We supply protein laboratories, which need to concentrate small samples, desalt them and exchange their buffer.
We want a single-use centrifugal ultrafilter for samples of up to 4 mL, closed during the spin.

1. Volume is 500,000 a year. Factory cost is to be €1.50 or less each, filter medium included. It is sold non-sterile.
2. It keeps back proteins well above 5 kDa and passes water and salts. It takes 4 mL down to 0.1 mL in one run of 90 minutes or less.
3. The sample must never spin dry: in a swing-out rotor 30 to 60 µL stays behind, however long the run.
4. It runs at 5,000 x g in swing-out rotors, measured at its tip, 200 mm from the spindle. It also runs in fixed-angle rotors of 30 degrees or more, without spilling a full 4 mL.
5. It fits holes for 15 mL conical tubes: 17.2 to 17.5 mm across, 24 mm or more apart, with a seat for a cone 22 mm long that narrows from 15.6 to 4.9 mm. Bucket lids clear 125 mm of closed length.
6. Users fill it with 1000 µL pipette tips and recover the concentrate with slim 200 µL tips, 1 mm across at the end. They wear gloves.
7. The filtrate is kept. Users read its volume in 0.5 mL steps, within 5%, and can store it closed after the concentrate has been taken away.
8. It works at 0 to 50 °C with water and buffers, and stands a brief rinse in 70% ethanol.
9. Nothing leaks to the outside during a run.
10. It weighs 13 g or less empty, because customers pay for waste by weight.

**Design reasoning**

## What the spin does to 4 mL

At 5,000 x g and 200 mm, the square of the angular speed is 5,000 × 9.81 / 0.2 = 245,000 /s². The sample stands about 57 mm high, from 96 to 153 mm off the spindle. Pressure at its foot is ½ × 1,000 × 245,000 × (0.153² − 0.096²), about 17 bar.

The sample holder weighs about 9 g filled. Its centre is nearer the spindle than the tip, so it pulls about 260 N. I design for 0.009 × 5,000 × 9.81 = 440 N, the full 5,000 x g at the holder itself, which leaves a margin on that pull.

## Finding enough membrane in a 17 mm hole

The hole fixes the outside, so the filter has to be an insert in a conical tube.

| Choice | Alternative | Why it loses |
|---|---|---|
| Two steep windows, 3.17 cm² | Flat disc across a 12 mm bore | 1.13 cm², and retained protein settles on it |
| Two windows | One window | 1.58 cm², so twice the flux for the same run |
| Insert hung from the tube's rim | Insert standing in the cone | It would stop in the cone, less than 22 mm up, while 4 mL of filtrate reaches 40 mm |
| Air hole in the flange | Air hole in the reservoir wall, 10 mm down | Leaves about 3.5 mL of room at 30 degrees |
| Clear ABS insert | Polycarbonate | Dearer resin; held in reserve in case ABS fails the spin test at the flange |

The insert is a round reservoir that narrows to a wedge. Each broad face has a 5.9 x 27 mm window, leaning 3 degrees off the axis so that protein slides down instead of caking. The closed pocket below the windows is the dead stop: about 8.4 × 2.8 × 2.0 mm, less its rounded corners, leaves 42 µL.

The foot is 46 mm above the tube's tip, 6 mm clear of 4 mL of filtrate. In a fixed-angle rotor the filtrate's surface slants, so the user loads the insert's narrow side toward the spindle. Both drains then lie on the tube's midplane, about 10 mm above the filtrate there.

## Hanging 440 N on a thin rim

The flange rests on a ring from 15.8 to 16.9 mm in diameter, an area of 28 mm². That gives 440 / 28 = 16 MPa on the polypropylene. The reservoir's wall just below the gusset has 50 mm² and carries 9 MPa in direct tension. A gusset and a 0.4 mm fillet ease the flange's root.

The flange is 3 mm thick and stands above the tube, so gloved fingers can pinch it.

The tube's wall is 1.0 to 1.1 mm below the neck. Another 0.5 mm inward would add about 2 g and break the 13 g limit, besides narrowing the insert.

## Letting air out without losing sample

Filtrate displaces air, which has to return above the sample. It rises through the gap round the reservoir, 0.22 mm at its narrowest, and through one 0.7 mm pinhole in the flange. It then crosses under the cap's ceiling, 0.3 mm above the flange, to the insert's mouth.

The pinhole lies outside the reservoir's wall but inside both seals. The wall stays whole to the mouth, so at 30 degrees the insert holds 5.7 − π × 0.59³ / tan 30° = 4.6 mL.

## Backing a 0.2 mm membrane against 17 bar

Each membrane is sealed to a raised land, skin inward. A drain plate lies over it, with six channels 0.5 mm wide, a collector and a 1 mm drain. Its ribs start 0.06 mm clear, and pressure lays the membrane on them. A clamp ring pinches the seal by 0.04 mm all round the window.

At mid-width the plate is 1.89 mm thick behind its channels. Taken as simply supported across its 7.9 mm pocket, it sees 0.75 × 1.7 × (7.9 / 1.89)² = 22 MPa at mid-span, against about 42 MPa yield for ABS at room temperature. The drain hole's edge and 90 minutes at 50 °C aren't in that sum and must be worked out before release. The weld has 105 mm² for 158 mm² of window: 1.7 × 158 / 105 = 2.6 MPa on average.

## One cap, two places to seal

The cap's bead presses on the flange and the flange on the rim, so screwing the cap on closes both joints. The neck has no collar and the cap's thread runs up to its ceiling. With the insert out, the cap travels 3 mm further and the same bead meets the rim, so the filtrate can be stored. Sixty ribs give grip, and the 22.5 mm diameter leaves 1.5 mm between neighbours at 24 mm pitch.

## Pieces, materials and processes

At 500,000 a year, moulds pay for themselves. The cost aim also makes the two drain plates identical.

| Piece | Count | Material | Process and what it asks |
|---|---|---|---|
| Tube | 1 | Clear medical PP | Injection moulding on a long core; tapered bore, gate at the tip, grooves that end along the slide's draw |
| Cap | 1 | Red HDPE | Injection moulding; thread open to the ceiling for an unscrewing core |
| Insert body | 1 | Clear ABS | Injection moulding; drafted room, two slides for the broad faces |
| Drain plate | 2 | Clear ABS | Injection moulding, straight pull; a melting ridge on the rim |
| Membrane | 2 | PES, 5 kDa | Bought die-cut, 7.4 x 29.8 mm |

Body and plates share a resin so that they weld.

## Order of assembly

1. Heat-seal a membrane to its land.
2. Set a plate over it. The land enters the pocket by 0.25 mm before the ridge melts, and so locates it.
3. Weld ultrasonically. The plate's rounded back seats in a hollowed horn one way round only, which keeps the drain low.
4. Repeat on the other face and test for leaks with air.
5. Drop the insert into the tube and screw on the cap.

## Check against the brief

| Need | Verdict |
|---|---|
| 1. Cost | Not costed; moulding, membrane and assembly must be priced and added up against €1.50 |
| 2. Retention; 90 minutes | To be tested; it needs 3.9 mL / 3.17 cm² / 1.5 h, about 8 L/m²h on average |
| 3. Dead stop | Met in swing-out rotors, 42 µL where 30 to 60 is asked. A slanted surface leaves less in fixed-angle rotors, to be measured |
| 4. 5,000 x g | To be tested at the flange and the plates' welds |
| 4. 4 mL at 30 degrees | Met, 4.6 mL; below about 21 degrees it would spill |
| 5. Fit | Met: 16.9 mm tube in a 17.2 mm hole, 122 mm closed under lids that clear 125 mm, and a cone of the seat's own sizes |
| 6. Pipetting | 1000 µL tips stand 9 mm apart in their racks, so they enter the 12 mm bore. Slot is 1.9 mm wide at the floor for a 1 mm tip; reach to the floor, 73.5 mm down, and gloved grip to be tested |
| 7. Volume; storage | Marks are set from the bore's volume; accuracy and the rim seal to be tested |
| 8. Temperature, liquids | To be tested; stressed ABS crazes in ethanol, so it must be rinsed out before a spin |
| 9. Leakage | To be tested; the seals rely on 0.02 to 0.04 mm of squeeze, which asks for flat mouldings |
| 10. Mass | Met, about 11.5 g of the 13 g allowed |

The flange's root has the least margin: I estimate 25 MPa at 440 N, and near yield on the pinhole's very edge. It stays open until a spin test at 50 °C settles it; if ABS fails, the insert body and its plates must change to polycarbonate. The pinhole also means that the unit must not be inverted or shaken, and the narrow tip means that it needs a rack.

design.py (build123d, millimetres) builds the pieces and their assembly, and ends with product, the parts list, where each made piece names the folder of its shop programs. Its other words: bodies: what moves as one, the first standing still; joins: how the copies of a body hold; joints: a tree, each at 0 in the pose drawn; after: joints that move first; holds_by: the pair that keeps a setting, or hand, or load; lifts_off: kept on by its weight, or free to be pulled out; stops: copies that meet at the end of a range; order: each copy with the way it comes from, and how far; show: about six seconds of the product at work; stands: false if it is held, hung or bolted down; set: formed after fitting; comes_out: pulls right out; tube: a soft hose that may be pinched shut; yearly: how many are made in a year; spec: the ratings, loads, sizes and flows of such a product.

FILE: design.py
from math import pi, radians, sin, tan

from build123d import *


LENGTH = 122
CORNER_R = 0.4  # inside corners of the mouldings
BITE = 0.04  # squeeze of the cap's bead and of the plates' clamp rings

# Filtrate tube: its outside is the standard "tube 15", for rotor and rack holes of 17.2 to 17.5
TUBE_D, TUBE_WALL = 16.9, 1
CONE_D, CONE_H = 15.6, 22
TIP_D, TIP_R = 4.9, 1.5
RIM_Z, MOUTH_D = 117.5, 14.8
RIM_RISE = 0.02  # the rim rises inward to a lip, which the flange squeezes flat as its seal
LEAD_W, LEAD_H = 0.5, 2  # lead-in of the mouths
# Maker's own round thread, one start, 0.85 deep: 18.8 on the neck, 19.2 in the cap, whose crests (17.5) centre the flange
THREAD_D, PITCH, TURNS = 19, 2.5, 2
LIP_H = 0.75  # plain neck above the thread
THREAD_TOP = RIM_Z - LIP_H
# The ridge runs out on the plain neck, with no collar: with the insert out, the cap goes on down and seals on the rim
THREAD_Z = THREAD_TOP - (TURNS + 0.5) * PITCH  # the ridge itself is half a pitch wide
NECK_Z = THREAD_Z - TUBE_WALL

# Graduations: volumes in microlitres; arcs in degrees from the front, as start, short end, long end
TICK_W = 0.4  # half-round grooves
WALL_MARKS, WALL_ARCS = range(1500, 14501, 500), (-57, 14, 33)
CONE_MARKS, CONE_ARCS = range(100, 1001, 100), (-80, -52, -38)

# Screw cap
CAP_D, CAP_H, CAP_DRAFT, CAP_EDGE_R = 22.5, 12, 1, 0.8
CAP_Z = LENGTH - CAP_H
RIBS, FLUTE_W, FLUTE_DEPTH, BAND_H = 60, 0.7, 0.3, 0.7
CAP_TOP, CAP_MOUTH_D = 1.2, 20
CAP_THREAD_Z = THREAD_Z - CAP_Z  # from here the thread runs up to the ceiling, so its core unscrews
BEAD_D = (MOUTH_D + TUBE_D) / 2 + LEAD_W  # over the middle of the tube's rim
BEAD_W, BEAD_TIP = 0.7, 0.3  # sealing bead

# Insert body: a round reservoir that narrows to a wedge with a window in each broad face
RESERVOIR_D = 14.4
BORE_D, WALL, SIDE_WALL, DRAFT = 12, 1, 1.5, 0.5
FLANGE_D, FLANGE_T = 17.2, 3  # it stands above the tube, to be pinched
GUSSET_W = 0.35  # a cone under the flange, within the tube's lead-in
TOP_Z = RIM_Z + FLANGE_T
VENT_D, VENT_DRAFT = 0.7, 1
SHOULDER_Z, SHOULDER_ANGLE = 80, 30
SHOULDER_R = 1
FOOT_Z, FOOT_W, FOOT_T, FOOT_R = 46, 11.3, 3.8, 3.5
TILT = 3  # of each membrane from the axis
PANEL_UP = 17  # from the foot to the middle of the window

# Outlines on each broad face, as width, length, corner radius
WINDOW = (5.9, 27, 1)  # 3.17 cm2 of membrane in all
MEMBRANE = (7.4, 29.8, 1.4)
LAND = (7.6, 30, 1.5)
PLATE = (10.6, 33, 3)
LAND_H, LAND_PLAY, LAND_DRAFT = 0.6, 0.15, 5  # higher than the energy director, so it pilots the plate before the weld
MEMBRANE_T, SIDE_DRAFT = 0.2, 8

PLATE_T, PLATE_CHAMFER, PLATE_DRAFT = 3, 0.3, 2
RIM_W = (PLATE[0] - LAND[0]) / 2 - LAND_PLAY
RIDGE_W, RIDGE_H, RIDGE_DRAFT = 0.7, 0.35, 40  # energy director
MELT = 0.1  # the layer that it spreads into over the whole rim
CLAMP_W, CLAMP_H = 0.5, 0.1  # ring that pinches the membrane's seal all round the window
POCKET_H = LAND_H + MEMBRANE_T - BITE + CLAMP_H
CHANNELS, CHANNEL_PITCH, CHANNEL_W = 6, 1, 0.5
CHANNEL_H = 0.25
DRAIN_D, DRAIN_Y = 1, -12.8  # within the window
DIMPLE_D, DIMPLE_H, DIMPLE_Y = 1.2, 0.2, -15.1

ON_FLOOR = (Align.CENTER, Align.CENTER, Align.MIN)

# The tube's wall as (radius, height), from the tip upward
CONE_SLOPE = (CONE_D - TIP_D) / 2 / CONE_H
OUTSIDE = [(TIP_D / 2, 0), (CONE_D / 2, CONE_H), (TUBE_D / 2, NECK_Z)]
INSIDE = [(TIP_D / 2 - TUBE_WALL * (1 - CONE_SLOPE), TUBE_WALL), (CONE_D / 2 - TUBE_WALL, CONE_H),
          (MOUTH_D / 2, RIM_Z - LEAD_H)]

# The wedge's broad faces, with the origin in the middle of the window and z pointing out
FRONT = Pos(0, -FOOT_T / 2, FOOT_Z) * Rot(90 + TILT, 0, 0) * Pos(0, PANEL_UP)
PANELS = [FRONT, Rot(0, 0, 180) * FRONT]


def slope(degrees):
    return tan(radians(degrees))


def grown(outline, by):
    width, length, radius = outline
    return width + 2 * by, length + 2 * by, radius + by


def level(microlitres):
    """Height at which this volume stands in the tube."""
    for (r0, z0), (r1, z1) in zip(INSIDE, INSIDE[1:]):
        taper = (r1 - r0) / (z1 - z0)
        holds = pi * (r1**3 - r0**3) / (3 * taper)
        if microlitres <= holds:
            return z0 + ((r0**3 + 3 * taper * microlitres / pi) ** (1 / 3) - r0) / taper
        microlitres -= holds


def tube_radius(z):
    (r0, z0), (r1, z1) = OUTSIDE[:2] if z < CONE_H else OUTSIDE[1:]
    return r0 + (r1 - r0) * (z - z0) / (z1 - z0)


def tick(z, start, end):
    """A groove round the tube; its end is cut along the draw of the mould's slide."""
    with BuildPart() as groove:
        with BuildSketch(Plane.XZ.rotated((0, 0, start - 90))):
            with Locations((tube_radius(z), z)):
                Circle(TICK_W / 2)
        revolve(axis=Axis.Z, revolution_arc=90 - start)
        split(bisect_by=Plane.YZ.offset(tube_radius(z) * sin(radians(end))), keep=Keep.BOTTOM)
    return groove.part


def make_tube():
    neck = [(TUBE_D / 2, THREAD_Z), (THREAD_D / 2, THREAD_Z), (THREAD_D / 2, THREAD_TOP), (TUBE_D / 2, THREAD_TOP),
            (TUBE_D / 2, RIM_Z), (MOUTH_D / 2 + LEAD_W, RIM_Z + RIM_RISE)]
    with BuildPart() as tube:
        with BuildSketch(Plane.XZ) as section:
            Polygon((0, 0), *OUTSIDE, *neck, *INSIDE[::-1], (0, TUBE_WALL), align=None)
            for corner, radius in ((OUTSIDE[0], TIP_R), (INSIDE[0], TIP_R - TUBE_WALL)):
                fillet(section.vertices().sort_by_distance(corner)[0], radius)
        revolve(axis=Axis.Z)
        # Ticks: long at whole millilitres on the wall, and at half millilitres on the cone
        for marks, (start, short, long), major in ((WALL_MARKS, WALL_ARCS, 1000), (CONE_MARKS, CONE_ARCS, 500)):
            for volume in marks:
                add(tick(level(volume), start, short if volume % major else long), mode=Mode.SUBTRACT)
    return tube.part


def make_cap():
    ceiling, bead_z = CAP_H - CAP_TOP, TOP_Z - BITE - CAP_Z
    outer_corner, inner_corner = (CAP_D / 2 - CAP_H * slope(CAP_DRAFT), CAP_H), (THREAD_D / 2, ceiling)
    bead = [((BEAD_D - BEAD_W) / 2, ceiling), ((BEAD_D - BEAD_TIP) / 2, bead_z),
            ((BEAD_D + BEAD_TIP) / 2, bead_z), ((BEAD_D + BEAD_W) / 2, ceiling)]
    with BuildPart() as cap:
        with BuildSketch(Plane.XZ) as section:
            Polygon((CAP_MOUTH_D / 2, 0), (CAP_D / 2, 0), outer_corner, (0, CAP_H), (0, ceiling), *bead,
                    inner_corner, (THREAD_D / 2, CAP_THREAD_Z), align=None)
            for corner, radius in ((outer_corner, CAP_EDGE_R), (inner_corner, CORNER_R)):
                fillet(section.vertices().sort_by_distance(corner)[0], radius)
        revolve(axis=Axis.Z)
        # Grip: round flutes between the ribs, above a plain band
        with PolarLocations(CAP_D / 2 - FLUTE_DEPTH + FLUTE_W / 2, RIBS):
            with Locations(Pos(0, 0, BAND_H) * Rot(0, -CAP_DRAFT, 0)):
                Cylinder(FLUTE_W / 2, CAP_H, align=ON_FLOOR, mode=Mode.SUBTRACT)
    return cap.part


def insert_round(diameter):
    """A drafted round of this diameter at the tube's rim."""
    foot_r, top_r = (diameter / 2 + (z - RIM_Z) * slope(DRAFT) for z in (FOOT_Z, TOP_Z))
    with BuildPart() as cone:
        with Locations((0, 0, FOOT_Z)):
            Cone(foot_r, top_r, TOP_Z - FOOT_Z, align=ON_FLOOR)
    return cone.part


def insert_hull(diameter, width, inset=0):
    """The round, cut to the wedge's two outlines less the inset."""
    with BuildPart() as hull:
        add(insert_round(diameter))
        for plane, foot, lean, foot_corner in ((Plane.YZ, FOOT_T, TILT, 0), (Plane.XZ, width, DRAFT, FOOT_R)):
            waist = foot / 2 + (SHOULDER_Z - FOOT_Z) * slope(lean)
            side = [(foot / 2, FOOT_Z), (waist, SHOULDER_Z),
                    (diameter, SHOULDER_Z + (diameter - waist) * slope(SHOULDER_ANGLE)), (diameter, LENGTH)]
            with BuildSketch(plane) as outline:
                Polygon(*side, *[(-x, z) for x, z in reversed(side)], align=None)
                fillet(outline.vertices().group_by(Axis.Y)[1], SHOULDER_R)
                if foot_corner:
                    fillet(outline.vertices().group_by(Axis.Y)[0], foot_corner)
                if inset:
                    offset(amount=-inset)
            extrude(amount=diameter, both=True, mode=Mode.INTERSECT)
    return hull.part


def insert_room():
    with BuildPart() as room:
        add(insert_hull(BORE_D, FOOT_W - 2 * (SIDE_WALL - WALL), WALL))
        fillet(room.faces().sort_by(Axis.Z)[0].edges().filter_by(Axis.X), CORNER_R)
    return room.part


def vent():
    """One pinhole through the flange, outside the wall and inside both seals: the tube's air passes under the shut cap to the mouth."""
    depth = FLANGE_T + LEAD_H  # it runs out at the gusset's toe
    with BuildPart() as hole:
        with BuildSketch(Plane.XY.offset(TOP_Z).reverse()):
            with Locations((0, (RESERVOIR_D + VENT_D) / 2 - depth * slope(VENT_DRAFT))):
                Circle(VENT_D / 2)
        extrude(amount=depth, taper=VENT_DRAFT)
    return hole.part


def make_insert_body():
    toe, root = (RESERVOIR_D / 2 - LEAD_H * slope(DRAFT), RIM_Z - LEAD_H), (RESERVOIR_D / 2 + GUSSET_W, RIM_Z)
    with BuildPart() as body:
        add(insert_hull(RESERVOIR_D, FOOT_W))
        # Flange and its gusset
        with BuildSketch(Plane.XZ) as section:
            Polygon((0, RIM_Z - LEAD_H), toe, root, (FLANGE_D / 2 - FLANGE_T * slope(DRAFT), RIM_Z),
                    (FLANGE_D / 2, TOP_Z), (0, TOP_Z), align=None)
            fillet(section.vertices().sort_by_distance(root)[0], CORNER_R)
        revolve(axis=Axis.Z)
        add([insert_room(), vent()], mode=Mode.SUBTRACT)
        # Lead-in for pipette tips
        chamfer(body.edges().group_by(Axis.Z)[-1].sort_by_distance((0, 0, TOP_Z))[0], LEAD_W)
        for face in map(Plane, PANELS):
            # Land for the membrane's heat seal; it also locates the plate
            with BuildSketch(face):
                RectangleRounded(*LAND)
            extrude(amount=LAND_H, taper=LAND_DRAFT)
            # Window; the blind pocket below it is the dead stop, about 42 microlitres
            with BuildSketch(face.offset(LAND_H).reverse()):
                RectangleRounded(*WINDOW)
            extrude(amount=LAND_H + WALL + CORNER_R, taper=SIDE_DRAFT, mode=Mode.SUBTRACT)
    return body.part


def make_membrane():
    with BuildPart() as membrane:
        with BuildSketch():
            RectangleRounded(*MEMBRANE)
        extrude(amount=MEMBRANE_T)
    return membrane.part


def make_drain_plate():
    """The plate as welded, with a flat rim."""
    with BuildPart() as plate:
        with BuildSketch():
            RectangleRounded(*PLATE)
        extrude(amount=PLATE_T, taper=PLATE_DRAFT)
        chamfer(plate.edges().group_by(Axis.Z)[-1], PLATE_CHAMFER)
        # Flanks rounded to clear the tube's bore; the welding horn is hollowed to them, so it bears over the whole seam and one way round only
        add(FRONT.inverse() * insert_round(RESERVOIR_D), mode=Mode.INTERSECT)
        # Pocket over land and membrane
        with BuildSketch():
            RectangleRounded(*grown(LAND, LAND_PLAY))
        extrude(amount=POCKET_H, taper=PLATE_DRAFT, mode=Mode.SUBTRACT)
        fillet(plate.edges().filter_by(Plane.XY).group_by(Axis.Z)[1], CORNER_R)
        # Clamp ring: it alone meets the membrane in the weld, and the ribs stand clear
        with BuildSketch(Plane.XY.offset(POCKET_H).reverse()):
            RectangleRounded(*grown(WINDOW, CLAMP_W))
            RectangleRounded(*WINDOW, mode=Mode.SUBTRACT)
        extrude(amount=CLAMP_H, taper=SIDE_DRAFT)
        # Channels between the ribs that back the membrane, and their collector, all within the ring
        with BuildSketch(Plane.XY.offset(POCKET_H)):
            with GridLocations(CHANNEL_PITCH, 0, CHANNELS, 1):
                Rectangle(CHANNEL_W, -2 * DRAIN_Y)
            with Locations((0, DRAIN_Y)):
                Rectangle((CHANNELS - 1) * CHANNEL_PITCH + CHANNEL_W, CHANNEL_W)
        extrude(amount=CHANNEL_H, taper=SIDE_DRAFT, mode=Mode.SUBTRACT)
        # Drain
        with BuildSketch(Plane.XY.offset(PLATE_T)):
            with Locations((0, DRAIN_Y)):
                Circle(DRAIN_D / 2)
        extrude(amount=POCKET_H - PLATE_T, taper=PLATE_DRAFT, mode=Mode.SUBTRACT)
        # A dimple marks the lower end
        with BuildSketch(Plane.XY.offset(PLATE_T)):
            with Locations((0, DIMPLE_Y)):
                Circle(DIMPLE_D / 2)
        extrude(amount=-DIMPLE_H, taper=SIDE_DRAFT, mode=Mode.SUBTRACT)
    return plate.part


def drain_plate_blank():
    """The plate as moulded: its rim stands back by what the energy director spreads over it in the weld."""
    seam = grown(PLATE, -RIM_W / 2)
    with BuildPart() as blank:
        add(make_drain_plate())
        split(bisect_by=Plane.XY.offset(MELT))
        with BuildSketch(Plane.XY.offset(MELT).reverse()):
            RectangleRounded(*grown(seam, RIDGE_W / 2))
            RectangleRounded(*grown(seam, -RIDGE_W / 2), mode=Mode.SUBTRACT)
        extrude(amount=RIDGE_H, taper=RIDGE_DRAFT)
    return blank.part


if __name__ == "__main__":
    membrane, plate = make_membrane(), make_drain_plate()
    assembly = Compound(children=[
        Location() * make_tube(),  # Tube-1
        Location() * make_insert_body(),  # Insert body-1
        *[panel * Pos(0, 0, LAND_H) * membrane for panel in PANELS],  # Membrane
        *[panel * plate for panel in PANELS],  # Drain plate
        Location((0, 0, CAP_Z)) * make_cap(),  # Cap-1
    ])

NECK_THREAD = {"male": True, "d": THREAD_D, "pitch": PITCH, "from": [0, 0, THREAD_TOP], "to": [0, 0, THREAD_Z]}
CAP_THREAD = {"male": False, "d": THREAD_D, "pitch": PITCH, "from": [0, 0, CAP_THREAD_Z], "to": [0, 0, CAP_H - CAP_TOP]}
UP = [0, 0, 1]
UNSCREW = 360 * TURNS
LIFT = RIM_Z - FOOT_Z
CAP_AWAY = 360 * round((LIFT + 3 * CAP_H) / PITCH)  # clear of the lifted insert and of fingers
FILL_DEPTH, FLOOR_DEPTH, ROTOR_DEPTH = 30, TOP_Z - FOOT_Z - WALL, 100
INSERT = ["Insert body-1", "Membrane-1", "Membrane-2", "Drain plate-1", "Drain plate-2"]
BY_CAP = {"grip": "Cap-1", "at": [CAP_D / 2, 0, CAP_Z + CAP_H / 2], "source": "worked"}
BY_TUBE = {"grip": "Tube-1", "at": [TUBE_D / 2, 0, CAP_Z - CAP_H], "source": "estimated", "by": []}
TWIST = {**BY_CAP, "source": "usual torque of 15 mL caps, not measured",
         "joint": "cap", "hold": "Tube-1", "by": [["Cap-1", "Insert body-1"], ["Cap-1", "Tube-1"]]}
PINCH = {"grip": "Insert body-1", "at": [FLANGE_D / 2, 0, TOP_Z - FLANGE_T / 6], "source": "worked",
         "joint": "insert", "hold": "Tube-1", "by": [["Insert body-1", "Tube-1"]]}

product = {
    "name": "Centrifugal ultrafilter, 4 mL, 5 kDa PES",
    "yearly": 500000,
    "pieces": {
        "Tube": {"folder": "tube", "material": "PP medical", "finish": "clear", "threads": [NECK_THREAD]},
        "Cap": {"folder": "cap", "material": "HDPE", "finish": "#b8202e plastic", "threads": [CAP_THREAD]},
        "Insert body": {"folder": "insert_body", "material": "ABS", "finish": "clear"},
        # Set: the ultrasonic weld melts its energy director flat after fitting
        "Drain plate": {"folder": "drain_plate", "material": "ABS", "finish": "clear", "set": True},
        "Membrane": {"bought": "PES ultrafiltration membrane 5 kDa, die-cut {} x {}".format(*MEMBRANE),
                     "material": "PES", "finish": "white plastic", "grams": 0.03},
    },
    "bodies": {"tube": ["Tube-1"], "insert": INSERT, "cap": ["Cap-1"]},
    "joins": [
        *[[f"Membrane-{n}", "Insert body-1", "weld"] for n in (1, 2)],  # skin toward the sample; a heat seal in which only the land melts, into the pores
        *[[f"Drain plate-{n}", "Insert body-1", "weld"] for n in (1, 2)],  # ultrasonic
    ],
    "joints": [
        {"name": "cap", "type": "screw", "on": "tube", "moves": "cap", "at": [0, 0, RIM_Z], "axis": UP, "pitch": PITCH,
         "range": [0, CAP_AWAY], "comes_out": True, "holds_by": ["Cap-1", "Insert body-1"]},
        # Clamped by the shut cap, else kept in by its weight; uncapped it can also turn in the tube
        {"name": "insert", "type": "slide", "on": "tube", "moves": "insert", "at": [0, 0, RIM_Z], "axis": UP,
         "range": [0, LIFT], "comes_out": True, "lifts_off": True, "after": {"cap": CAP_AWAY}},
    ],
    "stops": [
        {"joint": "cap", "at": 0, "between": ["Cap-1", "Insert body-1"]},
        {"joint": "insert", "at": 0, "between": ["Insert body-1", "Tube-1"]},
    ],
    "order": [
        {"put": ["Tube-1"]},
        {"group": "insert", "steps": [
            {"put": ["Insert body-1"]},
            *[{"put": [f"{piece}-{n}"], "from": list(Plane(panel).z_dir), "travel": 10}
              for n, panel in enumerate(PANELS, 1) for piece in ("Membrane", "Drain plate")],
        ]},
        {"put": ["@insert"], "from": UP, "travel": LIFT + 5},
        {"put": ["Cap-1"], "from": UP, "travel": CAP_H + 5},
    ],
    "show": [
        {"move": {"cap": UNSCREW}, "seconds": 1.2},
        {"move": {"cap": CAP_AWAY}, "seconds": 0.8},
        {"move": {"insert": LIFT}, "seconds": 1.2},
        {"move": {"insert": 0}, "seconds": 1},
        {"move": {"cap": UNSCREW}, "seconds": 0.8},
        {"move": {"cap": 0}, "seconds": 1},
    ],
    "stands": False,
    "spec": {
        "size": [CAP_D, CAP_D, LENGTH], "grams": 11.5, "rcf": 5000, "range_c": [0, 50],
        "mates": [["Tube-1", "tube 15"]],
        "wetted": [*INSERT, "Tube-1", "Cap-1"], "meets": ["water", "ethanol"],  # ethanol only at 70% and briefly
        # The filled insert's 9 g at 5,000 x g; the head of 4 mL with 5,000 x g at the tube's tip, 200 from the spindle
        "loads": [{"on": "Insert body-1", "newtons": 440, "way": [0, 0, -1], "at": [0, 0, FOOT_Z]},
                  {"in": "Insert body-1", "bar": 17}],
        "acts": [
            {"act": "screw cap open", **TWIST, "from": 0, "to": UNSCREW,
             "curve": [[0, 150], [10, 60], [25, 15], [UNSCREW, 5]]},
            {"act": "fill by pipette", **BY_TUBE, "mate": "tip 1000", "from": 0, "to": FILL_DEPTH,
             "curve": [[0, 0], [FILL_DEPTH, 0]]},
            {"act": "screw cap close", **TWIST, "from": UNSCREW, "to": 0,
             "curve": [[UNSCREW, 5], [25, 15], [10, 120], [0, 300]]},
            {"act": "tube into hole", **BY_CAP, "mate": "tube 15 hole", "by": [], "from": 0, "to": ROTOR_DEPTH,
             "curve": [[0, -0.15], [ROTOR_DEPTH, -0.15]]},
            {"act": "tube from hole", **BY_CAP, "mate": "tube 15 hole", "by": [], "from": 0, "to": ROTOR_DEPTH,
             "curve": [[0, 0.15], [ROTOR_DEPTH, 0.15]]},
            {"act": "draw concentrate by pipette", **BY_TUBE, "mate": "tip 200", "from": 0, "to": FLOOR_DEPTH,
             "curve": [[0, 0], [FLOOR_DEPTH - 1, 0], [FLOOR_DEPTH, 0.3]]},
            {"act": "lift insert", **PINCH, "from": 0, "to": LIFT, "curve": [[0, 0.05], [LIFT, 0.05]]},
            {"act": "put insert back", **PINCH, "from": LIFT, "to": 0, "curve": [[LIFT, -0.05], [0, -0.05]]},
        ],
    },
}
